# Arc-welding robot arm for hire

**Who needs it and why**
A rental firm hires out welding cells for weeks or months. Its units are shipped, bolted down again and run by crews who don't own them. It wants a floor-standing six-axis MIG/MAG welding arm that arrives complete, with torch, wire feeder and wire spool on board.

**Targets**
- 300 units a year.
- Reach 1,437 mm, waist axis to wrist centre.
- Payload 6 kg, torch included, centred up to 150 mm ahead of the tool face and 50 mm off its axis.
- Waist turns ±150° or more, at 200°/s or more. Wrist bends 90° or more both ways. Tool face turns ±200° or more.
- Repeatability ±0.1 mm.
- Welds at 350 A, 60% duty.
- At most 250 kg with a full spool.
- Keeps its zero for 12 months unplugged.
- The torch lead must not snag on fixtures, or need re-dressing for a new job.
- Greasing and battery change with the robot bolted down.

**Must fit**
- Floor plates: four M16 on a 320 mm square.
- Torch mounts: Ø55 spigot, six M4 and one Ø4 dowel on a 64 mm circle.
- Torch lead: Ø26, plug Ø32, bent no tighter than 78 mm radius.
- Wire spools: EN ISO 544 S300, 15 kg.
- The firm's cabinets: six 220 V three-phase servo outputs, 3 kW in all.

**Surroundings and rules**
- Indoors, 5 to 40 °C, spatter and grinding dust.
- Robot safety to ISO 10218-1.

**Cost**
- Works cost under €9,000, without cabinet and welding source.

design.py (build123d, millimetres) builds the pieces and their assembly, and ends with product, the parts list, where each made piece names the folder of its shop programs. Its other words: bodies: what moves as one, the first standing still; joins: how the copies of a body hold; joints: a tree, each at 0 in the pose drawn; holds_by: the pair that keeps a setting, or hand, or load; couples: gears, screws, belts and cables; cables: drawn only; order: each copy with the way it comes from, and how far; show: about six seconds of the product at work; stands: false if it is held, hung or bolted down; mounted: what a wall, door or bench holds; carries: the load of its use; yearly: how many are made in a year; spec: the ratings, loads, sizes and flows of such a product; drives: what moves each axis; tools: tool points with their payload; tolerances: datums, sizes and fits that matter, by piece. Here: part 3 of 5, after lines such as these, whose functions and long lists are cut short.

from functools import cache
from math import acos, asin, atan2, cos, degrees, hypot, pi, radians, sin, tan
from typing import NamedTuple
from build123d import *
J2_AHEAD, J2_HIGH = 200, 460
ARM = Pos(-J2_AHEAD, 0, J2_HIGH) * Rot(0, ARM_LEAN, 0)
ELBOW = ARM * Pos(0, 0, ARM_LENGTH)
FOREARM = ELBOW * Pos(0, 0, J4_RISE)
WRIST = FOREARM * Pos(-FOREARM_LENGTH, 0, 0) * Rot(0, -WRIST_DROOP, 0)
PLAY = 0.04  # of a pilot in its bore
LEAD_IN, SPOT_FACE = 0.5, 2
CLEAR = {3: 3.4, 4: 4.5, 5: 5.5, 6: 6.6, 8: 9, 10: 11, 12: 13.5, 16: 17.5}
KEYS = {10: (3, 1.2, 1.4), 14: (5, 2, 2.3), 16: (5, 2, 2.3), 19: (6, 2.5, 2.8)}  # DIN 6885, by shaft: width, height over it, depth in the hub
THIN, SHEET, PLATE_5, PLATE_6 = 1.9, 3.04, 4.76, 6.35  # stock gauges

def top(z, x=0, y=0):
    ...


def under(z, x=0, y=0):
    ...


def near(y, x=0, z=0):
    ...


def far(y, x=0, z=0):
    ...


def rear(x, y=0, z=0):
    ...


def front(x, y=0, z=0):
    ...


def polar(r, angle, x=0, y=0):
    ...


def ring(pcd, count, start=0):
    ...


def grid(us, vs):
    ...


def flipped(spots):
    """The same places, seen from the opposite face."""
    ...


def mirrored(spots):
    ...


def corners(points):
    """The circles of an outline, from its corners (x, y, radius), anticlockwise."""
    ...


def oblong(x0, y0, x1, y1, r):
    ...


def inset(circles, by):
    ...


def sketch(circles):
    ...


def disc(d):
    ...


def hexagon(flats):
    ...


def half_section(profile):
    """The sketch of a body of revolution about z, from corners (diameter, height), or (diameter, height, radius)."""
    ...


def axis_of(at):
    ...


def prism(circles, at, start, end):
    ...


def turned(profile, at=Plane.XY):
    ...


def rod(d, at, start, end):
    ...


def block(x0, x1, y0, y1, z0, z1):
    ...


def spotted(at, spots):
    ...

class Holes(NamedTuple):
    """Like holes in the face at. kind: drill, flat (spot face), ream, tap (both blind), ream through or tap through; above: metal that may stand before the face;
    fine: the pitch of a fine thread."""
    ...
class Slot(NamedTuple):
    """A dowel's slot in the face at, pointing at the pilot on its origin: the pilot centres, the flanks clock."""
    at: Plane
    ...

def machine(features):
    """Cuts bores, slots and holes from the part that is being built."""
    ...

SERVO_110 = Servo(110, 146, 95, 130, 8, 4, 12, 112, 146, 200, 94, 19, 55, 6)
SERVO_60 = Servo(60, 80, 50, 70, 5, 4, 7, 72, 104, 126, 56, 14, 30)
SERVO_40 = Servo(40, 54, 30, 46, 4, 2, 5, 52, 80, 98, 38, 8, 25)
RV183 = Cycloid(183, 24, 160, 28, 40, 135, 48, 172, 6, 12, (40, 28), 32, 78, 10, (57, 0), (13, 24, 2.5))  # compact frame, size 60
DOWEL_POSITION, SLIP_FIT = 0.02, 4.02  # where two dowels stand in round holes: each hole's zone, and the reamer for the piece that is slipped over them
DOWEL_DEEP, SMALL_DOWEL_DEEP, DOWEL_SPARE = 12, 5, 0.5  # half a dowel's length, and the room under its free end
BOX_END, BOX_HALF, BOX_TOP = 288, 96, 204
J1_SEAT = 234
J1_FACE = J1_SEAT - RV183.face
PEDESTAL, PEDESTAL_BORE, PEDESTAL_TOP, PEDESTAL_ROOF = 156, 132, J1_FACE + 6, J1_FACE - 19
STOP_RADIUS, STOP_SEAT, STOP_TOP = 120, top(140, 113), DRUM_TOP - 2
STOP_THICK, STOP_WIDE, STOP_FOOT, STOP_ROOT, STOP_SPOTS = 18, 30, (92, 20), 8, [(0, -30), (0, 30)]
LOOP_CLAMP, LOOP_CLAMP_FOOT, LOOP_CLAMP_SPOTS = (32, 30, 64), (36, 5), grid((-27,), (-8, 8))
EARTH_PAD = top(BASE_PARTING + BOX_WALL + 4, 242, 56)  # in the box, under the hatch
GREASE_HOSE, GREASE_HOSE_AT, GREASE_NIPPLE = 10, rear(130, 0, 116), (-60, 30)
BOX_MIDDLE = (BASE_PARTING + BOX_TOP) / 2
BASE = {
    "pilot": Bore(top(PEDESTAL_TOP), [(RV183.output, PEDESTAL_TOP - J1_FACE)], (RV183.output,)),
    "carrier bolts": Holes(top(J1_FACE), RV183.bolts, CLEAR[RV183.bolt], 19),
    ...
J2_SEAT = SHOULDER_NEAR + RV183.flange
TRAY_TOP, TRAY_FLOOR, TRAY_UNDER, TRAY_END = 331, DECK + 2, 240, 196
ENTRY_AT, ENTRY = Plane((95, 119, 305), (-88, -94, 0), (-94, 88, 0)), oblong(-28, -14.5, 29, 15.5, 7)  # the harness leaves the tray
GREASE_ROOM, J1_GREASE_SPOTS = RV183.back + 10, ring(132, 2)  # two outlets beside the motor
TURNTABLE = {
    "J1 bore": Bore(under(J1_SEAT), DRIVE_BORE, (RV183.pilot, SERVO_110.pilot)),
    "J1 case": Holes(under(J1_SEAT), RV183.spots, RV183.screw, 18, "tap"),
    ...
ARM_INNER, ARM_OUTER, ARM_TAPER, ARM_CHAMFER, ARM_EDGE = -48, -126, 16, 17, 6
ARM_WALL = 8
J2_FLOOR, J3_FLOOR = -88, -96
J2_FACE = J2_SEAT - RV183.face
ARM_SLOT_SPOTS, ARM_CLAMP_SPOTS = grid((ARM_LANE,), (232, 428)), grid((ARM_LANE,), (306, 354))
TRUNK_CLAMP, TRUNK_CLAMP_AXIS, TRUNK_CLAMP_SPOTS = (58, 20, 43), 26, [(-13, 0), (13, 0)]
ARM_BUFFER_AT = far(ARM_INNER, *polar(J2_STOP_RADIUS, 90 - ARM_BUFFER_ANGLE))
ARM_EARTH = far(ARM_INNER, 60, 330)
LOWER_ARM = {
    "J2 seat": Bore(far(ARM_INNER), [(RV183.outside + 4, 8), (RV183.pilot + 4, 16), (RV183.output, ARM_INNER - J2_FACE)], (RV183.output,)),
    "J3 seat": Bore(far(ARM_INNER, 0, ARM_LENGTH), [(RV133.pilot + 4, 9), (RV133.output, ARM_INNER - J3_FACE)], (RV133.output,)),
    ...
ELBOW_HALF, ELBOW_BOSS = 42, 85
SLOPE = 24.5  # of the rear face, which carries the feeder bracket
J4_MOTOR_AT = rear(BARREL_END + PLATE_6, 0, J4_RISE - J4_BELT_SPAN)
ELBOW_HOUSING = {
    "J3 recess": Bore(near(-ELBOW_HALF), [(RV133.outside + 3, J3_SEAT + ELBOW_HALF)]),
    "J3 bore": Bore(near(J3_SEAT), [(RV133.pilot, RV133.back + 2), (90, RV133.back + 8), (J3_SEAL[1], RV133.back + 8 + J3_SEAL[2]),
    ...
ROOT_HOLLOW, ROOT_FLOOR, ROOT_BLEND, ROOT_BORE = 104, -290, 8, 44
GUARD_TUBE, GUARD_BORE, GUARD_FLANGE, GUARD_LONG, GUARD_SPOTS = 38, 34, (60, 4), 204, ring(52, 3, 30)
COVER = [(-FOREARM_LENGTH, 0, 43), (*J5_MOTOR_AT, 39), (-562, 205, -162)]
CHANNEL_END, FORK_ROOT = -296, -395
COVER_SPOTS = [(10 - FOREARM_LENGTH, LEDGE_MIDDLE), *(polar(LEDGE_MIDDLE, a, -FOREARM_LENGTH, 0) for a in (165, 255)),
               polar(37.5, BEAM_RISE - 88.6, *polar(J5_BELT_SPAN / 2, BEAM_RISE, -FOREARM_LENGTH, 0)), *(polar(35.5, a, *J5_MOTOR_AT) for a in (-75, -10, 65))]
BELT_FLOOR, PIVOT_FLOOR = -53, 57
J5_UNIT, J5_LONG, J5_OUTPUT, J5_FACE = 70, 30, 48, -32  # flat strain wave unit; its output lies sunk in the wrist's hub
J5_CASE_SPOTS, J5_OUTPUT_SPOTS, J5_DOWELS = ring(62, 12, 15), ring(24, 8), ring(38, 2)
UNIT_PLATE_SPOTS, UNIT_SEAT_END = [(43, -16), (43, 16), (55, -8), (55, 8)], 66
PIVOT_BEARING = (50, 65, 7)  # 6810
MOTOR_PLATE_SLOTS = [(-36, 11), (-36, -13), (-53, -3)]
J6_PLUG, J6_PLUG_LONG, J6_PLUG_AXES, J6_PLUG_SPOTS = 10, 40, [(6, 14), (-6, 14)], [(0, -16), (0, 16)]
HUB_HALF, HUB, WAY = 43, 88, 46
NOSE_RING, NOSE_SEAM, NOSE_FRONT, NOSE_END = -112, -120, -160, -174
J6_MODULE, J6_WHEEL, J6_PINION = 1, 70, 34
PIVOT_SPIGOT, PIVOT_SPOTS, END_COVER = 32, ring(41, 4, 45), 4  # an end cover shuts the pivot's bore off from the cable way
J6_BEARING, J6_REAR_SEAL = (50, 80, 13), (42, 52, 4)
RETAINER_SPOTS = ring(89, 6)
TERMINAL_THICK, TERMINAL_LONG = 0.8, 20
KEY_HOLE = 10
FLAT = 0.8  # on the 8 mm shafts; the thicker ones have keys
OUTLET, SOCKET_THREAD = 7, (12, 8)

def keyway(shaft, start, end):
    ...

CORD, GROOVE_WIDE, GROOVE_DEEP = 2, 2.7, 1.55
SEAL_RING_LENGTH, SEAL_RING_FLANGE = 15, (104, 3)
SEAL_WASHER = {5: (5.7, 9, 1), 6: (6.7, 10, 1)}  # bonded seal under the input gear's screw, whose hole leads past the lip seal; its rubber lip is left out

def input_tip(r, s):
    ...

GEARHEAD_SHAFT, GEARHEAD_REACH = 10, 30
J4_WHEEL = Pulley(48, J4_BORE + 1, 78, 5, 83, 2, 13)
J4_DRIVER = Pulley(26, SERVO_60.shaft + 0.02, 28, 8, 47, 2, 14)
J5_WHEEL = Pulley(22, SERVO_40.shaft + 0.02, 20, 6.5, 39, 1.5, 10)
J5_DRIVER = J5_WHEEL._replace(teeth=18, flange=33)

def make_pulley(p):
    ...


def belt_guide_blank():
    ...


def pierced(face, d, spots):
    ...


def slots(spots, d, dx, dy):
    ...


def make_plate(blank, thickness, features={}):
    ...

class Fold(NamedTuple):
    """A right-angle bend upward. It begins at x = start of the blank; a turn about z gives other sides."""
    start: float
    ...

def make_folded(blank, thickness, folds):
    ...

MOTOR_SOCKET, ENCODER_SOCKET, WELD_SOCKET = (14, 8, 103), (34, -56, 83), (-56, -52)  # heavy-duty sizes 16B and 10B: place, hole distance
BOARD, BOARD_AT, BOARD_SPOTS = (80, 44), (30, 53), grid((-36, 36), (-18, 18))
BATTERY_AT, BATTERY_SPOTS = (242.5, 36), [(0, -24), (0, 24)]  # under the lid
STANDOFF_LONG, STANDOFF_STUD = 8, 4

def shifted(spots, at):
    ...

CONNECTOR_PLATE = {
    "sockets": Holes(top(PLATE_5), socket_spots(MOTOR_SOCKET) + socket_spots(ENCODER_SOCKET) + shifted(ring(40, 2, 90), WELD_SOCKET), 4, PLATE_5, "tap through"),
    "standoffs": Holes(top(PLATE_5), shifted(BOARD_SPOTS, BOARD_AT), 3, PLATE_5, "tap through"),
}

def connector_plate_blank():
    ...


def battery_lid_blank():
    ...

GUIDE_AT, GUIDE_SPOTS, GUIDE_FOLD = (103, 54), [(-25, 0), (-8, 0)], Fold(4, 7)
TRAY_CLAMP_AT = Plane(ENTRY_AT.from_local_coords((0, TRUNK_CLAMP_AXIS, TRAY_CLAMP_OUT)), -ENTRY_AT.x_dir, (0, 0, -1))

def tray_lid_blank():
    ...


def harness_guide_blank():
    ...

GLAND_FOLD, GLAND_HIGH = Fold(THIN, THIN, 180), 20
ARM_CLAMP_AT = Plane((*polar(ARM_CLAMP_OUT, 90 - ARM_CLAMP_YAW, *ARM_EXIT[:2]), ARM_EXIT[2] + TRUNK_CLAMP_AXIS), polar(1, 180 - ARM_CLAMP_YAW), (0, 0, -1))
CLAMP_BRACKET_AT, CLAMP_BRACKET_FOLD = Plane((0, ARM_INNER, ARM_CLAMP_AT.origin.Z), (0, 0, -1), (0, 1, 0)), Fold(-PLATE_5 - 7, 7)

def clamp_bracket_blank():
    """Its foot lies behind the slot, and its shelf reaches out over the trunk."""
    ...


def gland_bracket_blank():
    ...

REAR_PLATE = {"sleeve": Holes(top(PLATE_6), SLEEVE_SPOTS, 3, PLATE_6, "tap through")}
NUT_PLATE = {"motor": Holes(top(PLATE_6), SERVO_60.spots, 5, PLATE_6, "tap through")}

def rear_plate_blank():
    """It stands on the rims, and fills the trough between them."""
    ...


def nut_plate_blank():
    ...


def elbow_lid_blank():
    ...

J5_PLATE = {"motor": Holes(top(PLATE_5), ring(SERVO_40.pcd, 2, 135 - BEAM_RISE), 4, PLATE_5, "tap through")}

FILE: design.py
UNIT_PLATE = {"unit": Holes(top(PLATE_5), J5_CASE_SPOTS, CLEAR[3], PLATE_5), "beam": Holes(top(PLATE_5), UNIT_PLATE_SPOTS, CLEAR[5], PLATE_5)}
GUARD_HOLES = {"screws": Holes(top(GUARD_FLANGE[1]), GUARD_SPOTS, CLEAR[3], GUARD_FLANGE[1])}
PIVOT_BORE, PIVOT_FLANGE = 24, (55, 4)
PIVOT_LONG = PIVOT_FLOOR - HUB_HALF
PIVOT_HOLES = {"screws": Holes(top(PIVOT_LONG + PIVOT_FLANGE[1]), PIVOT_SPOTS, CLEAR[4], PIVOT_LONG + PIVOT_FLANGE[1]),
               "heads": Holes(top(PIVOT_LONG + PIVOT_FLANGE[1]), PIVOT_SPOTS, 7.5, PIVOT_FLANGE[1], "flat")}
PIVOT_BUSH, PIVOT_BUSH_AT, PIVOT_BUSH_WAYS = (PIVOT_BORE, 7), far(HUB_HALF + 2), ring(7, 2)  # holds the leads of J6


def guard_tube_profile():
    """Both mouths are rounded, since the torch cable slides and twists in them."""
    (flange, thick), pilot, wall = GUARD_FLANGE, ROOT_BORE - 0.2, ROOT_FLOOR - CHANNEL_END
    return [(pilot - 1, -wall), (pilot, 0.5 - wall), (pilot, 0), (flange, 0), (flange, thick), (GUARD_TUBE + 4, thick), (GUARD_TUBE, thick + 4), (GUARD_TUBE, GUARD_LONG),
            (GUARD_BORE, GUARD_LONG, 1.5), (GUARD_BORE, -wall, 4)]


def make_guard_tube():
    """Turns with the forearm."""
    with BuildPart() as tube:
        revolve(half_section(guard_tube_profile()))
        machine(GUARD_HOLES)
    return tube.part


def forearm_cover_blank():
    return pierced(sketch(COVER), CLEAR[3], COVER_SPOTS)


def motor_plate_blank():
    return pierced(sketch([(0, 0, 29), (-52, 3, 11), (-53, -10, 11)]), SERVO_40.pilot + 0.3, [(0, 0)]) - slots(MOTOR_PLATE_SLOTS, CLEAR[4], 1.5, 0)


def unit_plate_blank():
    """Holds the J5 unit in its bore, and takes its torque to the beam."""
    return sketch([(0, 0, J5_UNIT / 2), (52, -10, 10), (52, 10, 10)]) - disc(J5_WHEEL.flange + 3)


def make_j6_plugs():
    """The mated power and encoder plugs of J6 in their clip, drawn as one"""
    with BuildPart() as plugs:
        extrude(pierced(sketch(oblong(-6, -21, 6, 21, 4)), CLEAR[3], J6_PLUG_SPOTS), 2.5, dir=(0, 0, 1))
        extrude(rear(0) * sketch(oblong(-12.5, 1, 12.5, 20.5, 1)), 5, both=True)
        add([rod(J6_PLUG, at, -J6_PLUG_LONG / 2, J6_PLUG_LONG / 2) for at in spotted(rear(0), J6_PLUG_AXES)])
    return plugs.part

def pivot_profile():
    spigot, seat, (flange, thick) = PIVOT_SPIGOT - PLAY, PIVOT_BEARING[0] + 0.01, PIVOT_FLANGE
    end = PIVOT_LONG + thick
    return [(spigot - 1, -6), (spigot, -5.5), (spigot, 0), (seat - 1, 0), (seat, 0.5), (seat, PIVOT_LONG), (flange, PIVOT_LONG), (flange, end),
            (PIVOT_BORE, end, 4), (PIVOT_BORE, -6, 1.5)]


def pivot_spacer_profile():
    """Stands between the wrist's hub and the bearing's inner ring, which the pivot's flange holds from outside."""
    bore, outside, long = PIVOT_BEARING[0] + 0.1, PIVOT_FLANGE[0], PIVOT_LONG - PIVOT_BEARING[2]
    return [(outside, 0), (outside, long), (bore, long), (bore, 0)]


def make_pivot_spacer():
    with BuildPart() as spacer:
        revolve(half_section(pivot_spacer_profile()))
    return spacer.part


def make_pivot():
    with BuildPart() as pivot:
        revolve(half_section(pivot_profile()))
        machine(PIVOT_HOLES)
    return pivot.part


# ---------------------------------------------------------------- J6: gears, retainer and tool flange, each with z toward the torch
WRIST_BORE, BACKLASH = 34, 0.02  # mean backlash of each gear, as set
TEETH_AT, TEETH_WIDE = 19, 10  # from the seam of the gear case
SHAFT_MOUTH, MOUTH_RADIUS = 11, 3  # the torch cable bends over the shaft's rounded rear end
NOSE_LONG = NOSE_SEAM - NOSE_END
BEARING_AT = NOSE_LONG - 2 - J6_BEARING[2]
SHIM, INNER_SHIM, OUTER_SHIM = 0.3, (50.1, 62), (63, 79.9)  # chosen at assembly, so that both rings of the bearing are clamped
FLANGE_TRACK, FLANGE, FLANGE_THICK, FLANGE_GAP = 58, 94, 8, 9
FLANGE_SPIGOT, FLANGE_PCD, SHAFT_PCD = (55, 3), 64, 42
FLANGE_SPOTS, SHAFT_SPOTS = ring(FLANGE_PCD, 6), ring(SHAFT_PCD, 6, 30)
FLANGE_FACE = FLANGE_GAP + FLANGE_THICK
RETAINER, RETAINER_THICK, J6_FRONT_SEAL = 100, 8, (FLANGE_TRACK, 72, 5)
PINION_AT, PINION_HUB = 10, (24, 8)
GEAR_SHAFT = {"flange": Holes(top(NOSE_LONG), SHAFT_SPOTS, 3, 11, "tap"), "dowel": Holes(top(NOSE_LONG), ring(SHAFT_PCD, 1), 3, SMALL_DOWEL_DEEP, "ream")}
J6_MARKS = [Holes(far(d / 2, 0, z), [(0, 0)], 2, 1.5, above=1) for d, z in ((RETAINER, RETAINER_THICK / 2), (FLANGE, FLANGE_GAP + 3))]  # zero
PINION = {"set screw": Holes(rear(PINION_HUB[0] / 2, 0, PINION_HUB[1] / 2), [(0, 0)], 4, 7, "tap through")}
RETAINER_HOLES = {"screws": Holes(top(RETAINER_THICK), RETAINER_SPOTS, CLEAR[3], RETAINER_THICK), "heads": Holes(top(RETAINER_THICK), RETAINER_SPOTS, 6, 3.5, "flat"),
                  "zero mark": J6_MARKS[0]}
TOOL_FLANGE = {
    "screws": Holes(top(FLANGE_FACE + FLANGE_SPIGOT[1]), SHAFT_SPOTS, CLEAR[3], FLANGE_FACE + FLANGE_SPIGOT[1]),
    "heads": Holes(top(FLANGE_FACE + FLANGE_SPIGOT[1]), SHAFT_SPOTS, 6, 3.5, "flat"),
    "tool": Holes(top(FLANGE_FACE), FLANGE_SPOTS, 4, FLANGE_THICK, "tap through"),
    "dowel": Holes(top(FLANGE_FACE), ring(FLANGE_PCD, 1, 90), 4, SMALL_DOWEL_DEEP, "ream"),
    "shaft dowel slot": Slot(under(0), SHAFT_PCD / 2, 0, 3, SMALL_DOWEL_DEEP + DOWEL_SPARE),
    "zero mark": J6_MARKS[1],
}


def gear_gaps(teeth, start, end):
    """The spaces between involute teeth of 20 degrees; a tooth stands on +x."""
    pitch = J6_MODULE * teeth / 2
    base, root, tip = pitch * cos(radians(20)), pitch - 1.25 * J6_MODULE, pitch + 1.3 * J6_MODULE
    involute = lambda r: tan(acos(min(base / r, 1))) - acos(min(base / r, 1))
    half = lambda r: degrees((pi * J6_MODULE / 2 + BACKLASH) / (2 * pitch) + involute(r) - involute(pitch))
    radii = [root + (tip - root) * k / 5 for k in range(6)]
    left, right = ([Vector(polar(r, 180 / teeth + side * half(r))) for r in radii] for side in (1, -1))
    gap = Solid.extrude(top(start) * Face(Wire([Edge.make_spline(right), Edge.make_line(right[-1], left[-1]), Edge.make_spline(left[::-1]),
            Edge.make_line(left[0], right[0])])), (0, 0, end - start))
    return [Rot(0, 0, 360 * k / teeth) * gap for k in range(teeth)]


def gear_shaft_profile():
    track, seat, tips = J6_REAR_SEAL[0], J6_BEARING[0] + 0.01, J6_MODULE * (J6_WHEEL + 2)
    return [(track - 1.2, SHAFT_MOUTH), (track, SHAFT_MOUTH + 2), (track, TEETH_AT), (tips, TEETH_AT), (tips, TEETH_AT + TEETH_WIDE), (FLANGE_TRACK, TEETH_AT + TEETH_WIDE),
            (FLANGE_TRACK, BEARING_AT - SHIM), (seat, BEARING_AT - SHIM),
            (seat, NOSE_LONG - 0.5), (seat - 1, NOSE_LONG), (WRIST_BORE, NOSE_LONG), (WRIST_BORE, SHAFT_MOUTH, MOUTH_RADIUS)]


def make_gear_shaft():
    with BuildPart() as shaft:
        revolve(half_section(gear_shaft_profile()))
        add(gear_gaps(J6_WHEEL, TEETH_AT, TEETH_AT + TEETH_WIDE), mode=Mode.SUBTRACT)
        machine(GEAR_SHAFT)
    return shaft.part


def pinion_profile():
    (hub, long), tips, bore = PINION_HUB, J6_MODULE * (J6_PINION + 2), GEARHEAD_SHAFT + 0.02
    return [(hub, 0), (hub, long), (tips, long), (tips, long + TEETH_WIDE + 2), (bore, long + TEETH_WIDE + 2), (bore, LEAD_IN), (bore + 1, 0)]


def make_j6_pinion():
    with BuildPart() as pinion:
        revolve(half_section(pinion_profile()))
        add(gear_gaps(J6_PINION, PINION_HUB[1], PINION_HUB[1] + TEETH_WIDE + 2), mode=Mode.SUBTRACT)
        add(keyway(GEARHEAD_SHAFT, 0, PINION_HUB[1] + TEETH_WIDE + 2), mode=Mode.SUBTRACT)
        machine(PINION)
    return pinion.part


def retainer_profile():
    spigot, (_, seat, wide) = J6_BEARING[1] - PLAY, J6_FRONT_SEAL
    return [(spigot - 1, SHIM - 2), (spigot, SHIM - 1.5), (spigot, 0), (RETAINER, 0), (RETAINER, RETAINER_THICK - 1), (RETAINER - 2, RETAINER_THICK),
            (seat + 1, RETAINER_THICK), (seat, RETAINER_THICK - LEAD_IN),
            (seat, RETAINER_THICK - wide), (69.5, RETAINER_THICK - wide), (69.5, SHIM - 2)]


def make_bearing_retainer():
    with BuildPart() as retainer:
        revolve(half_section(retainer_profile()))
        machine(RETAINER_HOLES)
    return retainer.part


def flange_profile():
    spigot, end, recess = FLANGE_SPIGOT[0] - PLAY, FLANGE_FACE + FLANGE_SPIGOT[1], J6_BEARING[0] + 0.05
    return [(FLANGE_TRACK - 1.5, -2), (FLANGE_TRACK, -0.5), (FLANGE_TRACK, FLANGE_GAP), (FLANGE, FLANGE_GAP), (FLANGE, FLANGE_FACE - 1.5),
            (FLANGE - 3, FLANGE_FACE), (spigot, FLANGE_FACE), (spigot, end - 0.5), (spigot - 1, end),
            (WRIST_BORE, end), (WRIST_BORE, 0), (recess, 0), (recess, -2)]


def make_tool_flange():
    with BuildPart() as flange:
        revolve(half_section(flange_profile()))
        machine(TOOL_FLANGE)
    return flange.part


# ---------------------------------------------------------------- Torch and its mount: z from the tool flange forward, y up
ADAPTER, ADAPTER_LONG, NOTCH_FROM = 75, 36, 12
BAR_HALF, BAR, ARM_TOP = 11, 10, -27
TORCH_ARM, TORCH_SLIDE = (NOTCH_FROM, 94), (43, 146)
CLAMP_FROM, CLAMP_LONG, CLAMP_HALF, CLAMP_BORE, CLAMP_SLIT = 101, 37, 21, 26, 1
ROOT_SCREWS, ROOT_DOWELS = [(-5, 18), (5, 30)], [(5.5, 17), (-5.5, 31)]  # the dowels take the sideways moment of the torch
SLIDE_SCREWS, SADDLE_SCREWS = (58, 80), (114, 125)
SLIDE_DOWELS, SADDLE_DOWELS = (48, 89), (105, 134)
TORCH_KEY = far(-CLAMP_BORE / 2, 0, CLAMP_FROM + CLAMP_LONG / 2)  # a pin in the saddle sets every torch to the same roll and length
CLAMP_SPOTS = grid((-16.5, 16.5), (CLAMP_FROM + 8, CLAMP_FROM + CLAMP_LONG - 8))
NECK_STRAIGHT, NECK_RADIUS, NECK_ANGLE = 286, 60, 32
NOZZLE_AT = Plane((0, NECK_RADIUS * (cos(radians(NECK_ANGLE)) - 1), NECK_STRAIGHT + NECK_RADIUS * sin(radians(NECK_ANGLE))), (1, 0, 0),
                  (0, -sin(radians(NECK_ANGLE)), cos(radians(NECK_ANGLE))))
WIRE_TIP = 131


def along_bar(places):
    return [(0, z) for z in places]


TORCH_ADAPTER = {
    "screws": Holes(top(ADAPTER_LONG), FLANGE_SPOTS, CLEAR[4], ADAPTER_LONG),
    "heads": Holes(top(ADAPTER_LONG), FLANGE_SPOTS, 7.5, 8, "flat"),
    "dowel slot": Slot(under(0), FLANGE_PCD / 2, -90, 4, SMALL_DOWEL_DEEP + DOWEL_SPARE),
    "arm": Holes(near(ARM_TOP), ROOT_SCREWS, 4, 7.5, "tap"),
    "arm dowels": Holes(near(ARM_TOP), ROOT_DOWELS, 4, SMALL_DOWEL_DEEP, "ream"),
}
TORCH_ARM_HOLES = {
    "adapter": Holes(near(ARM_TOP - BAR), ROOT_SCREWS, CLEAR[4], BAR),
    "heads": Holes(near(ARM_TOP - BAR), ROOT_SCREWS, 8, 4, "flat"),
    "root dowels": Holes(near(ARM_TOP - BAR), ROOT_DOWELS, SLIP_FIT, BAR, "ream through"),
    "slide": Holes(near(ARM_TOP - BAR), along_bar(SLIDE_SCREWS), 5, BAR, "tap through"),
    "dowels": Holes(near(ARM_TOP - BAR), along_bar(SLIDE_DOWELS), 4, SMALL_DOWEL_DEEP, "ream"),
}
TORCH_SLIDE_HOLES = {
    "screws": Holes(near(ARM_TOP - 2 * BAR), along_bar(SLIDE_SCREWS + SADDLE_SCREWS), CLEAR[5], BAR),
    "heads": Holes(near(ARM_TOP - 2 * BAR), along_bar(SLIDE_SCREWS + SADDLE_SCREWS), 9.5, 5.5, "flat"),
    "dowels": Holes(near(ARM_TOP - 2 * BAR), along_bar(SLIDE_DOWELS + SADDLE_DOWELS), SLIP_FIT, BAR, "ream through"),
}
SADDLE_HOLES = {
    "slide": Holes(near(ARM_TOP - BAR), along_bar(SADDLE_SCREWS), 5, 11, "tap"),
    "dowels": Holes(near(ARM_TOP - BAR), along_bar(SADDLE_DOWELS), 4, SMALL_DOWEL_DEEP, "ream"),
    "cap": Holes(far(-CLAMP_SLIT / 2), flipped(CLAMP_SPOTS), 3, 10, "tap"),
    "key": Holes(TORCH_KEY, [(0, 0)], 4, SMALL_DOWEL_DEEP, "ream", 1),
}
CAP_HOLES = {"screws": Holes(far(20), flipped(CLAMP_SPOTS), CLEAR[3], 20), "heads": Holes(far(20), flipped(CLAMP_SPOTS), 6, 7, "flat")}


def adapter_profile():
    spigot, deep = FLANGE_SPIGOT[0], FLANGE_SPIGOT[1] + 1
    return [(ADAPTER, 0), (ADAPTER, ADAPTER_LONG - 1), (ADAPTER - 2, ADAPTER_LONG), (WRIST_BORE, ADAPTER_LONG), (WRIST_BORE, deep), (spigot, deep),
            (spigot, LEAD_IN), (spigot + 1, 0)]


def adapter_notch():
    return sketch(oblong(-BAR_HALF - 0.1, NOTCH_FROM - 4, BAR_HALF + 0.1, ADAPTER_LONG + 10, 4))


def make_torch_adapter():
    with BuildPart() as adapter:
        revolve(half_section(adapter_profile()))
        extrude(near(ARM_TOP) * adapter_notch(), 15, dir=(0, -1, 0), mode=Mode.SUBTRACT)
        machine(TORCH_ADAPTER)
    return adapter.part


def make_torch_bar(ends, upper, holes):
    with BuildPart() as bar:
        add(block(-BAR_HALF, BAR_HALF, upper - BAR, upper, *ends))
        machine(holes)
    return bar.part


def saddle_section():
    slit, foot = -CLAMP_SLIT / 2, ARM_TOP - BAR
    return pierced(sketch(corners([(-BAR_HALF, foot, 0.5), (BAR_HALF, foot, 0.5), (BAR_HALF, -25, 5), (CLAMP_HALF, -25, 1), (CLAMP_HALF, slit, 0.5),
                                   (-CLAMP_HALF, slit, 0.5), (-CLAMP_HALF, -25, 1), (-BAR_HALF, -25, 5)])), CLAMP_BORE, [(0, 0)])


def cap_section():
    return pierced(sketch(oblong(-CLAMP_HALF, CLAMP_SLIT / 2, CLAMP_HALF, 20, 0.5)), CLAMP_BORE, [(0, 0)])


def make_clamp_half(section, holes):
    with BuildPart() as half:
        extrude(top(CLAMP_FROM) * section, CLAMP_LONG, dir=(0, 0, 1))
        machine(holes)
    return half.part


def make_torch_body():
    waist = CLAMP_FROM + CLAMP_LONG + 1
    with BuildPart() as body:
        revolve(half_section([(5, 8), (28, 8), (28, 37), (42, 37), (40, 52), (31, 74), (28, 74), (28, 80), (CLAMP_BORE, 80), (CLAMP_BORE, waist), (40, waist),
                              (40, 163), (36, 164), (36, 168), (39, 169), (39, 204), (41, 205), (41, 222), (30, 226),
                    (26, 226), (26, 230), (32, 231), (32, 236), (22, 238), (22, 243), (5, 243)]))
        extrude(top(80) * hexagon(31), 19)
        add(block(-9, 9, 15, 28, 170, 203))  # wire inching switch
        for d, start, end in ((40, waist + 4, 164), (41, 204, 226)):  # flutes of the two union nuts
            add([rod(12, top(0, x, y), start, end) for x, y in ring(d + 9.6, 8, 22.5)], mode=Mode.SUBTRACT)
        add(rod(4.02, TORCH_KEY, -1, SMALL_DOWEL_DEEP + DOWEL_SPARE), mode=Mode.SUBTRACT)
        extrude(disc(5), 250, mode=Mode.SUBTRACT)
    return body.part


def make_torch_nut():
    with BuildPart() as nut:
        revolve(half_section([(18, 243), (29, 243), (29, 263), (26, 265), (18, 265)]))
    return nut.part


def make_torch_neck():
    with BuildPart() as neck:
        revolve(half_section([(5, 243), (18, 243), (18, NECK_STRAIGHT), (5, NECK_STRAIGHT)]))
        revolve(NOZZLE_AT * half_section([(5, 0), (18, 0), (18, 24), (12, 24), (12, 95), (5, 95)]), axis_of(NOZZLE_AT))
        revolve(top(NECK_STRAIGHT) * (disc(18) - disc(5)), Axis((0, -NECK_RADIUS, NECK_STRAIGHT), (1, 0, 0)), NECK_ANGLE)
        add([NOZZLE_AT * rod(3, side, -7, 7) for side in (near(0, 0, 84), rear(0, 0, 89))], mode=Mode.SUBTRACT)  # gas diffuser
    return neck.part


def make_torch_end(profile):
    with BuildPart() as part:
        revolve(NOZZLE_AT * half_section(profile), axis_of(NOZZLE_AT))
    return part.part


INSULATOR = [(12, 24), (20, 24), (20, 52), (12, 52)]
GAS_NOZZLE = [(12, 52), (18, 52), (18, 120), (17, WIRE_TIP - 5), (14, WIRE_TIP - 5), (15, 70), (12, 70)]
CONTACT_TIP = [(1.4, 95), (8, 95), (8, WIRE_TIP - 6), (5, WIRE_TIP), (1.4, WIRE_TIP)]

# ---------------------------------------------------------------- Wire feeder and its bracket, in the elbow's frame
SHELF_TOP, SHELF_END, SHELF_HALF, GUSSET_FOOT = 108, 228, 44, 19
FEEDER_SPOTS = grid((120, 210), (-26, 26))
ELBOW_CLAMP = (122, 0)  # on an ear of the far gusset
WIRE_LINE, FEEDER_NOSE, FEEDER_FRONT, FEEDER_TAIL = 203, 12, 101, 350
FEEDER_NEAR, FEEDER_FAR, FEEDER_BACK, FEEDER_FOOT = -40, 14, 288, 12
PLUG_THREAD = Holes(front(FEEDER_FRONT, 0, WIRE_LINE), [(0, 0)], 12, 13, "tap")
FEEDER_THREADS = Holes(under(SHELF_TOP), FEEDER_SPOTS, 6, 9, "tap")
KNOBS, KNOB_SEAT, KNOB_STUD = (111, 272), 246, 16
KNOB_THREAD = Holes(under(0), [(0, 0)], 8, KNOB_STUD + 2, "tap")
FOOT_THREADS = Holes(under(SHELF_TOP + FEEDER_FOOT), grid((145, 185), (13,)), 5, 10, "tap")
MOTOR_THREADS = Holes(far(FEEDER_NEAR), flipped([(150, 158), (210, 158), (258, 172)]), 6, 12, "tap")
GUARD_THREADS = Holes(rear(FEEDER_BACK), grid((-24,), (196, 212)), 4, 10, "tap")
FEEDER_MOTOR, FEEDER_MOTOR_AT = 80, rear(0, -64, 182)
SHROUD_SCREWS = [Holes(Plane(FEEDER_MOTOR_AT.location * Rot(0, 0, 180 - angle) * rear(FEEDER_MOTOR / 2 - 0.5, 0, x).location), [(0, 0)], 4, 7.5, "tap")
                 for x, angle in ((128, 70), (180, 70), (232, 50), (128, -5), (232, -5), (180, -55))]
FRAME_SCREWS = Holes(near(FEEDER_NEAR), grid((126, 196), (134,)), 8, 10, "tap")
# The welding cable's lug is screwed to a boss beside the torch's power pin; the control lead plugs into the insulating base
TERMINAL_BOSS, TERMINAL_TURN, CAP_GRIP = (26, 8), 78, 0.6
TERMINAL_THREAD = Holes(far(FEEDER_FAR + TERMINAL_BOSS[1], 116.5, 190), [(0, 0)], 10, 14, "tap")
LUG_PALM, LUG_BARREL, LUG_BARREL_AT = (25, 4), (20, 32), Plane((24, 0, 7), (0, 1, 0), (1, 0, 1))
CONTROL_BOX, CONTROL_SOCKET, GAS_INLET = (176, 216, 22, 42), far(42, 196, 131), front(FEEDER_FRONT - 10, -31, 170)
# The valve lies low on the bracket, coil upward, so that a spanner goes round the power pin. Its ports are so far aside and above the plate
VALVE_AT, VALVE_SPOTS, VALVE_FOOT, VALVE_PORTS, VALVE_LONG = (0, 92), [(-15.5, 11), (15.5, 11)], 3, (18, 14), 40
BRACKET_PLATE = {"valve": Holes(top(SHEET), shifted(VALVE_SPOTS, VALVE_AT), 3, SHEET, "tap through")}
# A long key reaches the screws of the J4 motor through the bracket, to set the belt; grommets close the holes
KEY_HOLES = [(y, (J4_MOTOR_AT.origin.Z + z - (ELBOW_BOSS - 2 + SHEET / 2) * sin(radians(SLOPE))) / cos(radians(SLOPE))) for y, z in SERVO_60.spots]


def screw_ways(tapped, seat, head):
    """Clearance holes before these threads, counterbored from the height seat outward."""
    return [turned([(0, 0), (CLEAR[tapped.d], 0), (CLEAR[tapped.d], seat), (head, seat), (head, seat + 30), (0, seat + 30)], at) for at in spotted(tapped.at, tapped.spots)]


def bracket_plate_blank():
    face = sketch(corners([(-46.5, -22, 4), (46.5, -22, 4), (46.5, 130, 10), (57, 148, 10), (57, 164, 3), (-57, 164, 3), (-57, 148, 10), (-46.5, 130, 10)]))
    return pierced(pierced(pierced(face, CLEAR[6], ELBOW_HOUSING["bracket"].spots), CLEAR[4], ELBOW_HOUSING["bracket top"].spots), KEY_HOLE, KEY_HOLES)


def bracket_face(z):
    """Where shelf and gussets meet the sloping bracket plate."""
    return (ELBOW_BOSS - 2 + SHEET - z * sin(radians(SLOPE))) / cos(radians(SLOPE))


def shelf_blank():
    face = sketch(oblong(bracket_face(SHELF_TOP - SHEET), -SHELF_HALF, SHELF_END, SHELF_HALF, 1))
    return pierced(face, CLEAR[6], FEEDER_SPOTS) - sketch(oblong(131, -20, 199, 20, 6))


def gusset_blank():
    upper = SHELF_TOP - SHEET
    return Face(Wire.make_polygon([(bracket_face(upper), upper), (bracket_face(GUSSET_FOOT), GUSSET_FOOT), (SHELF_END, upper - 10), (SHELF_END, upper)]))


def clamp_gusset_blank():
    x, z = ELBOW_CLAMP
    ear = sketch(corners([(x - 23, z - 11, 5), (x + 23, z - 11, 5), (x + 45, z + 75, 1), (x - 23, z + 75, 1)]))
    return pierced(ear + gusset_blank(), CLEAR[5], shifted(TRUNK_CLAMP_SPOTS, ELBOW_CLAMP))


def make_feeder_base():
    with BuildPart() as base:
        extrude(top(SHELF_TOP) * sketch(oblong(108, -42, SHELF_END - 4, 42, 4)), FEEDER_FOOT)
        add(block(*CONTROL_BOX, SHELF_TOP + FEEDER_FOOT - 1, CONTROL_SOCKET.origin.Z + 11))
        add([*FEEDER_THREADS.cutters(), *screw_ways(FOOT_THREADS, 6, 9.5), rod(SOCKET_THREAD[0], CONTROL_SOCKET, -SOCKET_THREAD[1] - 2, 0)], mode=Mode.SUBTRACT)
    return base.part


def make_feeder_frame():
    side = corners([(118, SHELF_TOP + FEEDER_FOOT, 4), (226, SHELF_TOP + FEEDER_FOOT, 4), (FEEDER_BACK, 182, 10), (FEEDER_BACK, 222, 4), (130, 222, 10),
                    (126, 232, 4), (FEEDER_FRONT, 232, 6), (FEEDER_FRONT, 160, 12)])
    with BuildPart() as frame:
        extrude(near(FEEDER_FAR) * sketch(side), FEEDER_FAR - FEEDER_NEAR)
        extrude(near(FEEDER_FAR) * sketch(oblong(132, 178, 258, 240, 6)), 22, mode=Mode.SUBTRACT)
        # Two pairs of feed rolls, the pressure stems and the inlet, drawn as one with the frame
        add([rod(30, near(0, x, WIRE_LINE + side * 15.7), -7, 9) for x in (170, 222) for side in (-1, 1)])
        add([rod(14, top(0, x), 215, KNOB_SEAT) + rod(8, top(KNOB_SEAT, x), 0, KNOB_STUD) for x in KNOBS])
        for x in KNOBS:
            extrude(top(KNOB_SEAT - 12, x) * hexagon(19), 6)  # lock nut
        add(turned([(0, 280), (14, 280), (14, 322), (18, 322), (18, 330), (22, 330), (22, FEEDER_TAIL), (0, FEEDER_TAIL)], rear(0, 0, WIRE_LINE)))
        extrude(TERMINAL_THREAD.at * disc(TERMINAL_BOSS[0]), -TERMINAL_BOSS[1])
        extrude(GAS_INLET * disc(9), GAS_INLET.origin.X - FEEDER_FRONT)  # from here the gas passes through the power pin
        machine({"terminal": TERMINAL_THREAD, "frame": FRAME_SCREWS})
        add(rod(3, rear(0, 0, WIRE_LINE), 100, 140) + rod(3, rear(0, 0, WIRE_LINE), 250, FEEDER_TAIL), mode=Mode.SUBTRACT)
        add(PLUG_THREAD.cutters() + FOOT_THREADS.cutters() + GUARD_THREADS.cutters() + screw_ways(MOTOR_THREADS, 40, 11), mode=Mode.SUBTRACT)
    return frame.part


def make_feeder_motor():
    with BuildPart() as motor:
        add(turned([(0, 112), (FEEDER_MOTOR, 112, 9), (FEEDER_MOTOR, 240), (74, 240), (74, 268, 8), (0, 268)], FEEDER_MOTOR_AT))
        add([cutter for screw in SHROUD_SCREWS for cutter in (*screw.cutters(), rod(8.5, screw.at, 0, 2))], mode=Mode.SUBTRACT)
        add([block(100, 300, FEEDER_NEAR, 0, 100, 240), *MOTOR_THREADS.cutters()], mode=Mode.SUBTRACT)
    return motor.part


def make_feeder_guard():
    with BuildPart() as guard:
        extrude(near(FEEDER_FAR) * sketch(corners([(FEEDER_BACK, 186, 1), (299, 186, 6), (313, 245, 60), (304, 278, 3), (FEEDER_BACK, 268, 1)])), 48)
        add([prism([(0, WIRE_LINE, 7.5), (0, 170, 7.5)], rear(0), 280, 320), *screw_ways(GUARD_THREADS, 4, 8)], mode=Mode.SUBTRACT)
    return guard.part


def make_feeder_knob(high):
    with BuildPart() as knob:
        revolve(half_section([(0, 0), (22, 0), (28, 30), (28, high, 2), (0, high)]))
        add(KNOB_THREAD.cutters(), mode=Mode.SUBTRACT)
    return knob.part


def make_gas_valve():
    aside, high = VALVE_PORTS
    with BuildPart() as valve:
        extrude(pierced(sketch(oblong(-19.5, -10, 19.5, 15, 4)), CLEAR[3], VALVE_SPOTS), VALVE_FOOT, dir=(0, 0, 1))
        extrude(sketch(oblong(-10, -10, 10, 10, 2)), 2 * high - 4)
        extrude(far(10, 0, high + 2) * sketch(oblong(-11, -14, 11, 14, 6)), VALVE_LONG - 14)  # coil
        extrude(far(10, 0, high) * hexagon(12), VALVE_LONG - 10)
        extrude(rear(0, 0, high) * disc(11), aside, both=True)
    return valve.part


def make_cable_lug():
    """The palm lies on z = 0; the barrel, in its shrink sleeve, rises toward +x."""
    (wide, thick), (d, long) = LUG_PALM, LUG_BARREL
    with BuildPart() as lug:
        extrude(disc(wide) + sketch(oblong(0, -d / 2, 20, d / 2, 1)) - disc(10.5), thick, dir=(0, 0, 1))
        extrude(LUG_BARREL_AT * sketch(oblong(-d / 2, -2, d / 2, 2, 1)), -7)
        extrude(LUG_BARREL_AT * disc(d + 1), long)
    return lug.part


def make_terminal_cap():
    """Pushed over the lug's palm and its screw; its split skirt grips the boss."""
    boss, half = TERMINAL_BOSS[0] - CAP_GRIP, LUG_BARREL[0] / 2
    with BuildPart() as cap:
        revolve(half_section([(boss, -6), (boss + 5, -6), (boss + 5, 19, 4), (0, 19), (0, 17), (boss, 17, 2)]))
        add(block(0, boss, -half, half, -6, LUG_PALM[1] + 1), mode=Mode.SUBTRACT)
    return cap.part


def make_torch_plug():
    """Sleeve and hexagon pass the bores of J4 and J6."""
    axis = rear(0, 0, WIRE_LINE)
    with BuildPart() as plug:
        revolve(axis * half_section([(3, FEEDER_NOSE), (29, FEEDER_NOSE), (32, 40), (27, 48), (18, 48), (18, 88), (24, 88), (24, FEEDER_FRONT),
                                     (12, FEEDER_FRONT), (12, FEEDER_FRONT + 10), (3, FEEDER_FRONT + 10)]), axis_of(axis))
        extrude(axis.offset(48) * (hexagon(27) - disc(3)), 24)
    return plug.part


# ---------------------------------------------------------------- Spool stand, on the turntable
POST, POST_NEAR, POST_TOP, POST_FOOT, POST_LEAN = (90, 30, 3), 118, (212, 538), 244, 5
POST_FAR = POST_NEAR + POST[1]
POST_LONG = (POST_TOP[1] - POST_FOOT) / cos(radians(POST_LEAN))
POST_AT = Pos(POST_TOP[0], POST_NEAR + POST[1] / 2, POST_TOP[1]) * Rot(0, -POST_LEAN, 0)
SPOOL_AT = (225, 523)
SPOOL, SPOOL_WIDE, SPOOL_BORE, SPOOL_WOUND = 300, 100, 52, 270
DRIVE_PIN, DRIVE_PIN_AT = 10, 44.5  # EN ISO 544 spool S300
POST_SPACER = (14, 2.5, POST[1] - 2 * POST[2] - 0.4)  # diameter, wall, length
HUB_SHORT, HUB_LONG = [(-38, 27), (38, 27)], [(-35, 3), (3, -35)]
HUB_DISC, GUARD, HUB_FLANGE = 114, 258, 14
HUB_THREADS = Holes(under(0), HUB_SHORT + HUB_LONG, 8, HUB_FLANGE, "tap through")
POST_HOLES = {"hub": Holes(near(-POST[1] / 2),
                           [polar(hypot(u, v), degrees(atan2(v, u)) - POST_LEAN)
                            for u, v in shifted(HUB_LONG, (SPOOL_AT[0] - POST_TOP[0], SPOOL_AT[1] - POST_TOP[1]))], CLEAR[8], POST[1])}
FOOT_FOLD = Fold(POST_NEAR - PLATE_6 - 10, 10)
FOOT_TOP, FOOT_RIB = 306, corners([(198, 14, 1), (214, 14, 6), (291, 108, 10), (291, 154, 4), (181, 154, 4), (181, 116, 4), (198, 104, 6)])
BUSH, BUSH_FLANGE, BUSH_BORE = (18, 2.2), (28, 3), 12.2  # two bushes insulate the live wire's coupling from the stand
GUIDE_ARM_END, GUIDE_ARM_RISE, GUIDE_ARM_LONG, GUIDE_ARM_WIDE = (492, 569), 41, 335, 92
GUIDE_ARM_FOLD, COUPLING_AT = Fold(-PLATE_5 - 7, 7), (-12, 74)


def stand_foot_blank():
    return pierced(sketch(oblong(10, POST_FOOT, FOOT_FOLD.start + FOOT_FOLD.allowance(PLATE_6) + 62, FOOT_TOP, 5)), CLEAR[8], TURNTABLE["stand"].spots)


def stand_collar_blank():
    """With the sole under the post it boxes the foot in, so that the whole tube bears."""
    wide, deep, wall = POST
    middle, half = POST_TOP[0] + (POST_TOP[1] - FOOT_TOP - PLATE_6 / 2) * tan(radians(POST_LEAN)), wide / 2 + 0.6
    return sketch(FOOT_RIB) - sketch(oblong(middle - half, POST_NEAR - 0.1, middle + half, POST_FAR + 0.1, wall))


def make_stand_post():
    wide, deep, wall = POST
    section = oblong(-wide / 2, -deep / 2, wide / 2, deep / 2, 2 * wall)
    with BuildPart() as post:
        extrude(top(-POST_LONG / 2) * (sketch(section) - sketch(inset(section, wall))), POST_LONG, both=True)
        for z, keep in ((0, Keep.BOTTOM), (-POST_LONG, Keep.TOP)):
            split(bisect_by=Plane((0, 0, z), z_dir=(sin(radians(POST_LEAN)), 0, cos(radians(POST_LEAN)))), keep=keep)
        machine(POST_HOLES)
    return post.part


def make_post_spacer():
    """Keeps the screws of the hub from crushing the tube."""
    d, wall, long = POST_SPACER
    with BuildPart() as spacer:
        extrude(disc(d) - disc(d - 2 * wall), long)
    return spacer.part


def stand_disc_blank(d):
    return pierced(disc(d), CLEAR[8], flipped(HUB_SHORT + HUB_LONG))


def guide_arm_blank():
    flange = GUIDE_ARM_FOLD.start + GUIDE_ARM_FOLD.allowance(PLATE_5) - GUIDE_ARM_FOLD.radius - PLATE_5
    return pierced(sketch(oblong(-GUIDE_ARM_LONG, -GUIDE_ARM_WIDE / 2, flange + 135, GUIDE_ARM_WIDE / 2, 2)), BUSH[0] + 0.3, [(flange + COUPLING_AT[1], COUPLING_AT[0])])


def make_wire_coupling():
    with BuildPart() as coupling:
        revolve(half_section([(3, -27), (8, -27), (10, -20), (12, -20), (12, 0), (16, 0), (16, 33), (21, 33), (21, 47), (18, 49), (3, 49)]))
        extrude(hexagon(19) - disc(3), 6)
    return coupling.part


def bush_profile():
    (d, long), (flange, thick) = BUSH, BUSH_FLANGE
    return [(d - 0.6, -long), (d, 0.3 - long), (d, 0), (flange, 0), (flange, thick), (BUSH_BORE, thick), (BUSH_BORE, -long)]


def make_insulating_bush():
    with BuildPart() as bush:
        revolve(half_section(bush_profile()))
    return bush.part


def make_spool_spindle():
    with BuildPart() as spindle:
        revolve(half_section([(0, 0), (HUB_DISC - 2, 0), (HUB_DISC - 2, HUB_FLANGE), (25, HUB_FLANGE), (25, 100), (34, 100), (34, 106), (0, 106)]))
        add(HUB_THREADS.cutters(), mode=Mode.SUBTRACT)
    return spindle.part


def make_spool_hub():
    start = HUB_FLANGE + 0.1
    with BuildPart() as hub:
        revolve(half_section([(25.1, start), (104, start), (104, start + 3), (SPOOL_BORE - 0.5, start + 3), (SPOOL_BORE - 0.5, start + 3 + SPOOL_WIDE),
                              (SPOOL_BORE - 4, start + 3 + SPOOL_WIDE), (SPOOL_BORE - 4, start + 16 + SPOOL_WIDE), (36, start + 16 + SPOOL_WIDE), (36, 99.9), (25.1, 99.9)]))
        extrude(top(start, DRIVE_PIN_AT) * disc(DRIVE_PIN), 20)
    return hub.part


def make_spool_nut():
    with BuildPart() as nut:
        revolve(half_section([(SPOOL_BORE - 4, 0), (78, 0), (78, 4), (66, 6), (66, 14), (SPOOL_BORE - 4, 14)]))
    return nut.part


def make_spool():
    """A D300 spool and its 15 kg of wire, drawn as one solid"""
    with BuildPart() as spool:
        revolve(half_section([(SPOOL_BORE, 0), (SPOOL, 0, 1.5), (SPOOL, 5, 1.5), (SPOOL_WOUND, 5), (SPOOL_WOUND, SPOOL_WIDE - 5), (SPOOL, SPOOL_WIDE - 5, 1.5),
                              (SPOOL, SPOOL_WIDE, 1.5), (SPOOL_BORE, SPOOL_WIDE)]))
        extrude(top(0, DRIVE_PIN_AT) * disc(DRIVE_PIN + 1), 25, mode=Mode.SUBTRACT)
    return spool.part


# ---------------------------------------------------------------- Pieces that are one of the plain forms above
def make_connector_plate():
    return make_plate(connector_plate_blank(), PLATE_5, CONNECTOR_PLATE)


def make_battery_lid():
    return make_plate(battery_lid_blank(), THIN)


def make_tray_lid():
    return make_plate(tray_lid_blank(), SHEET)


def make_harness_guide():
    return make_folded(harness_guide_blank(), PLATE_5, [GUIDE_FOLD])


def make_gland_bracket():
    return make_folded(gland_bracket_blank(), THIN, [GLAND_FOLD])


def make_clamp_bracket():
    return make_folded(clamp_bracket_blank(), PLATE_5, [CLAMP_BRACKET_FOLD])


def make_rear_plate():
    return make_plate(rear_plate_blank(), PLATE_6, REAR_PLATE)


def make_nut_plate():
    return make_plate(nut_plate_blank(), PLATE_6, NUT_PLATE)


def make_elbow_lid():
    return make_plate(elbow_lid_blank(), THIN)


def make_j4_hollow_pulley():
    return make_pulley(J4_WHEEL)


def make_j4_motor_pulley():
    return make_pulley(J4_DRIVER)


def make_j5_reducer_pulley():
    return make_pulley(J5_WHEEL)


def make_j5_motor_pulley():
    return make_pulley(J5_DRIVER)


def make_belt_guide():
    return make_plate(belt_guide_blank(), THIN)


def make_motor_plate():
    return make_plate(motor_plate_blank(), PLATE_5, J5_PLATE)


def make_unit_plate():
    return make_plate(unit_plate_blank(), PLATE_5, UNIT_PLATE)


def make_forearm_cover():
    return make_plate(forearm_cover_blank(), THIN)


def make_torch_arm():
    return make_torch_bar(TORCH_ARM, ARM_TOP, TORCH_ARM_HOLES)


def make_torch_slide():
    return make_torch_bar(TORCH_SLIDE, ARM_TOP - BAR, TORCH_SLIDE_HOLES)


def make_torch_saddle():
    return make_clamp_half(saddle_section(), SADDLE_HOLES)


def make_torch_cap():
    return make_clamp_half(cap_section(), CAP_HOLES)

def make_bracket_plate():
    return make_plate(bracket_plate_blank(), SHEET, BRACKET_PLATE)


def make_feeder_shelf():
    return make_plate(shelf_blank(), SHEET)


def make_shelf_gusset():
    return make_plate(gusset_blank(), SHEET)


def make_stand_foot():
    return make_folded(stand_foot_blank(), PLATE_6, [FOOT_FOLD])


def make_stand_sole():
    return make_plate(sketch(FOOT_RIB), PLATE_6)


def make_stand_collar():
    return make_plate(stand_collar_blank(), PLATE_6)


def make_clamp_gusset():
    return make_plate(clamp_gusset_blank(), SHEET)


def make_guide_arm():
    return make_folded(guide_arm_blank(), PLATE_5, [GUIDE_ARM_FOLD])


def make_stand_disc():
    return make_plate(stand_disc_blank(HUB_DISC), PLATE_6)


def make_spool_guard():
    return make_plate(stand_disc_blank(GUARD), THIN)


# ---------------------------------------------------------------- Where every copy sits
FRAME = {"base": Pos(), "turntable": Pos(), "spool": Pos(), "J1 rotor": Pos(), "J2 rotor": Pos(), "lower arm": ARM,
         "elbow": ELBOW, "J3 rotor": ELBOW, "J4 rotor": ELBOW, "J4 input": ELBOW, "forearm": FOREARM, "J5 rotor": FOREARM, "J5 input": FOREARM,
         "wrist": WRIST, "J6 rotor": WRIST, "J6 pinion": WRIST, "flange": WRIST}
COPIES = []  # (role, name, body, place)


def fit(role, piece, body, at=Plane.XY, spots=((0, 0),), turn=0):
    for place in spotted(at, spots):
        number = sum(name.rpartition("-")[0] == piece for _, name, _, _ in COPIES) + 1
        COPIES.append((role, f"{piece}-{number}", body, FRAME[body] * place.location * Rot(0, 0, turn)))


def named(role, piece=""):
    return [name for r, name, _, _ in COPIES if r == role and piece in name]


def one(role, piece=""):
    return named(role, piece)[0]


def place_of(role):
    return next(place for r, _, _, place in COPIES if r == role)


def copies(piece, shape):
    return [place * shape for _, name, _, place in COPIES if name.rpartition("-")[0] == piece]


def fit_screws(role, kind, body, holes, rise):
    """Screws in these holes, their heads bearing rise above the face."""
    fit(role, kind, body, holes.at.offset(rise), holes.spots)


def fit_dowels(role, body, holes, frame=Pos()):
    """Short dowels, half in these holes."""
    fit(role, f"Dowel {holes.d}x{2 * SMALL_DOWEL_DEEP}", body, Plane(frame * holes.at.offset(-SMALL_DOWEL_DEEP).location), holes.spots)


def fit_trunk_clamp(role, body, at, wall, screw):
    fit(role, "Trunk clamp", body, at)
    fit(f"{role} screws", screw, body, at.offset(-wall).reverse(), TRUNK_CLAMP_SPOTS)


def fit_motor(axis, s, body, at, turn=0, encoder_turn=0):
    for part in ("case", "stator", "brake"):
        fit(f"{axis} motor", f"{s.name} {part}", body, at, turn=turn)
    fit(f"{axis} motor", f"{s.name} encoder", body, at, turn=turn + encoder_turn)
    fit(f"{axis} motor", f"{s.name} rotor", f"{axis} rotor", at, turn=turn)
    fit(f"{axis} motor screws", {110: "Screw M8x25", 80: "Screw M6x20", 60: "Screw M5x20", 40: "Screw M4x12" if axis == "J6" else "Screw M4x10"}[s.side],
        body, at.offset(s.flange), s.spots)


def fit_cycloid(axis, r, s, housing, seat, link, output, floor, turn=0, encoder_turn=0, washers=True, plug="Grease plug"):
    """seat is the case's face in the housing's frame, output the same face in the link's; floor is the link's thickness under the bolts."""
    fit(f"{axis} reducer", f"{axis} reducer case", housing, seat)
    fit(f"{axis} reducer", f"{axis} reducer carrier", link, output)
    fit(f"{axis} reducer", f"{axis} input gear", f"{axis} rotor", seat, turn=turn)
    fit(f"{axis} pilot seal", f"Pilot O-ring {r.outside}", housing, seat.offset(8))
    fit(f"{axis} face seal", "Face O-ring", link, output.offset(GROOVE_DEEP / 2 - r.face))
    fit(f"{axis} case screws", "Screw M6x40" if r is RV183 else "Screw M5x35", housing, seat.offset(-r.flange).reverse(), r.spots)
    behind = output.offset(-r.face - floor).reverse()
    fit(f"{axis} dowels", f"Dowel {r.dowel}x{2 * DOWEL_DEEP}", link, output.offset(-r.face - DOWEL_DEEP), r.dowels)
    if washers:
        fit(f"{axis} washers", f"Hard washer M{r.bolt}", link, behind.offset(-SPOT_FACE), r.bolts)
    fit(f"{axis} bolts", "Screw M12x35" if r is RV183 else "Screw M10x50", link, behind.offset(washers * r.washer[2] - SPOT_FACE), r.bolts)
    fit(f"{axis} plug", plug, link, behind)
    tip = seat.offset(input_tip(r, s)).reverse()
    fit(f"{axis} gear seal", f"Sealing washer M{s.end_screw}", f"{axis} rotor", tip)
    fit(f"{axis} gear screw", "Screw M6x70" if r is RV183 else "Screw M5x70", f"{axis} rotor", tip.offset(SEAL_WASHER[s.end_screw][2]))
    if r is RV183:
        fit(f"{axis} seal ring", "Seal ring", housing, seat.offset(GREASE_ROOM - SEAL_RING_FLANGE[1]))
        fit(f"{axis} seal", "Lip seal 32", housing, seat.offset(GREASE_ROOM - SEAL_RING_FLANGE[1]))
    else:
        fit(f"{axis} seal", "Lip seal 25", housing, seat.offset(r.back + 8))
    fit_motor(axis, s, housing, seat.offset(r.motor), turn, encoder_turn)


def fit_hub(role, piece, body, at, shaft, along, turn=0):
    """A pulley or pinion, with its set screw on the key or the flat of the shaft."""
    screw, top_at = ("Set screw M4x5", KEYS[shaft][1] + 5) if shaft in KEYS else ("Set screw M4x6", 6 - FLAT)
    fit(role, piece, body, at, turn=turn)
    fit(f"{role} screw", screw, body, Plane(at.location * Rot(0, 0, turn) * rear(shaft / 2 + top_at, 0, along).location))


def fit_earth(role, body, at, turn):
    """A ring terminal under a screw of its own, on bare metal."""
    fit(f"{role} terminal", "Ring terminal", body, at, turn=turn)
    fit(f"{role} screw", "Button screw M5x8", body, at.offset(TERMINAL_THICK))


# Base
PLATE_AT = rear(BOX_END, 0, BOX_MIDDLE)
PLATE_FACE, PLATE_INSIDE = PLATE_AT.offset(PLATE_5), front(BOX_END, 0, BOX_MIDDLE)
fit("base", "Base", "base")
fit("connector plate", "Connector plate", "base", PLATE_AT)
fit_screws("plate screws", "Button screw M5x12", "base", BASE["plate"], PLATE_5)
fit("sockets", "Motor socket", "base", PLATE_FACE, [MOTOR_SOCKET[:2]])
fit("sockets", "Encoder socket", "base", PLATE_FACE, [ENCODER_SOCKET[:2]])
fit("sockets", "Welding socket", "base", PLATE_FACE, [WELD_SOCKET])
fit("socket screws", "Screw M4x10", "base", PLATE_FACE.offset(5), CONNECTOR_PLATE["sockets"].spots)
fit("nipple", "Grease nipple", "base", PLATE_FACE, [GREASE_NIPPLE])
fit("nipple nut", "Nut M12", "base", PLATE_INSIDE, mirrored([GREASE_NIPPLE]))
fit("standoffs", "Standoff", "base", PLATE_INSIDE, mirrored(CONNECTOR_PLATE["standoffs"].spots))
fit("board", "Battery board", "base", PLATE_INSIDE.offset(STANDOFF_LONG), mirrored([BOARD_AT]))
fit("board screws", "Button screw M3x6", "base", PLATE_INSIDE.offset(STANDOFF_LONG + 1.6), mirrored(CONNECTOR_PLATE["standoffs"].spots))
fit("battery lid", "Battery lid", "base", top(BOX_TOP))
fit("battery", "Battery pack", "base", under(BOX_TOP, *BATTERY_AT))
fit("battery screws", "Button screw M3x8", "base", top(BOX_TOP + THIN, *BATTERY_AT), BATTERY_SPOTS)
fit("battery nuts", "Lock nut M3", "base", under(BOX_TOP - 1.6, *BATTERY_AT), BATTERY_SPOTS)
fit_earth("base earth", "base", EARTH_PAD, 90)
fit_screws("battery lid screws", "Button screw M5x8", "base", BASE["lid"], THIN)
fit("stop post", "Stop post", "base", STOP_SEAT)
fit_screws("stop post screws", "Screw M16x40", "base", BASE["stop post"], STOP_FOOT[1])
fit("wear strip", "Wear strip", "base")
fit("seam strip", "Seam strip", "base")
for body, holes in (("base", BASE["loop clamp"]), ("turntable", TURNTABLE["loop clamp"])):
    fit(f"{body} clamp", "Loop clamp", body, holes.at)
    fit_screws(f"{body} clamp screws", "Button screw M5x12", body, holes, LOOP_CLAMP_FOOT[1])

# Turntable, J1 and J2
fit("turntable", "Turntable", "turntable")
fit_cycloid("J1", RV183, SERVO_110, "turntable", top(J1_SEAT), "base", top(J1_SEAT), J1_FACE - PEDESTAL_ROOF, washers=False, plug="Grease fitting")
fit_cycloid("J2", RV183, SERVO_110, "turntable", far(J2_SEAT, -J2_AHEAD, J2_HIGH), "lower arm", far(J2_SEAT), J2_FACE - J2_FLOOR, -90, 180)
fit("buffer", "Stop buffer", "turntable", under(J1_SEAT, -STOP_RADIUS))
fit_screws("J1 fillers", "Set screw M8x10", "turntable", TURNTABLE["J1 grease plugs"], 0)
fit_screws("J2 filler", "Set screw M8x10", "turntable", TURNTABLE["J2 grease plug"], 0)
fit("entry", "Cable entry", "turntable", ENTRY_AT)
fit("tray lid", "Tray lid", "turntable", top(TRAY_TOP))
fit_screws("tray lid screws", "Button screw M4x10", "turntable", TURNTABLE["lid"], SHEET)
GUIDE_PLANE = Plane((*GUIDE_AT, TRAY_TOP + SHEET), (0, 1, 0), (0, 0, 1))
fit("guide", "Harness guide", "turntable", GUIDE_PLANE)
fit("guide screws", "Screw M6x16", "turntable", GUIDE_PLANE.offset(PLATE_5), GUIDE_SPOTS)
fit("guide nuts", "Lock nut M6", "turntable", GUIDE_PLANE.offset(-SHEET).reverse(), GUIDE_SPOTS)
fit_trunk_clamp("tray clamp", "turntable", TRAY_CLAMP_AT, SHEET, "Button screw M5x10")

# Spool stand
SPOOL_PLANE = far(POST_FAR + PLATE_6 + THIN, *SPOOL_AT)
GUIDE_ARM_AT = Plane((GUIDE_ARM_END[0], POST_FAR, GUIDE_ARM_END[1]), (cos(radians(GUIDE_ARM_RISE)), 0, sin(radians(GUIDE_ARM_RISE))), (0, 1, 0))
COUPLING_PLANE = Plane(GUIDE_ARM_AT.location * rear(0, *COUPLING_AT).location)
fit("foot", "Stand foot", "turntable", rear(TRAY_END))
fit_screws("foot screws", "Screw M8x16", "turntable", TURNTABLE["stand"], PLATE_6)
fit("post", "Stand post", "turntable", Plane(POST_AT))
fit("guide arm", "Guide arm", "turntable", GUIDE_ARM_AT)
fit("sole", "Stand sole", "turntable", top(POST_FOOT - PLATE_6))
fit("collar", "Stand collar", "turntable", top(FOOT_TOP))
fit("outer bush", "Insulating bush", "turntable", COUPLING_PLANE)
fit("inner bush", "Insulating bush", "turntable", COUPLING_PLANE.offset(-PLATE_5).reverse())
fit("coupling", "Wire coupling", "turntable", COUPLING_PLANE.offset(BUSH_FLANGE[1]))
fit("coupling nut", "Nut M12", "turntable", COUPLING_PLANE.offset(-PLATE_5 - BUSH_FLANGE[1]).reverse())
fit("disc", "Stand disc", "turntable", far(POST_FAR, *SPOOL_AT))
fit("guard", "Spool guard", "turntable", far(POST_FAR + PLATE_6, *SPOOL_AT))
fit("spindle", "Spool spindle", "turntable", SPOOL_PLANE)
fit("spindle", "Spool hub", "spool", SPOOL_PLANE)
fit("hub screws", "Screw M8x20", "turntable", near(POST_FAR, *SPOOL_AT), HUB_SHORT)
fit("spacers", "Post spacer", "turntable", near(POST_FAR - POST[2], *SPOOL_AT), HUB_LONG)
fit("post screws", "Screw M8x50", "turntable", near(POST_NEAR, *SPOOL_AT), HUB_LONG)
fit("spool", "Wire spool", "spool", SPOOL_PLANE.offset(HUB_FLANGE + 3.1))
fit("spool nut", "Spool nut", "spool", SPOOL_PLANE.offset(HUB_FLANGE + 3.1 + SPOOL_WIDE))

# Lower arm
fit("lower arm", "Lower arm", "lower arm")
fit("slot grommets", "Slot grommet", "lower arm", near(ARM_INNER), ARM_SLOT_SPOTS)
fit_earth("arm earth", "lower arm", ARM_EARTH, 180)
fit("arm buffer", "Arm buffer", "lower arm", ARM_BUFFER_AT)
for end, spot in zip(("lower", "upper"), ARM_CLAMP_SPOTS):
    fit_trunk_clamp(f"{end} clamp", "lower arm", Plane((spot[0], ARM_INNER - ARM_WALL, spot[1]), (-1, 0, 0), (0, -1, 0)), ARM_WALL, "Button screw M5x16")
fit("clamp bracket", "Clamp bracket", "lower arm", CLAMP_BRACKET_AT)
fit_screws("clamp bracket screws", "Button screw M5x12", "lower arm", LOWER_ARM["clamp bracket"], PLATE_5)
fit_trunk_clamp("arm clamp", "lower arm", ARM_CLAMP_AT, PLATE_5, "Button screw M5x12")
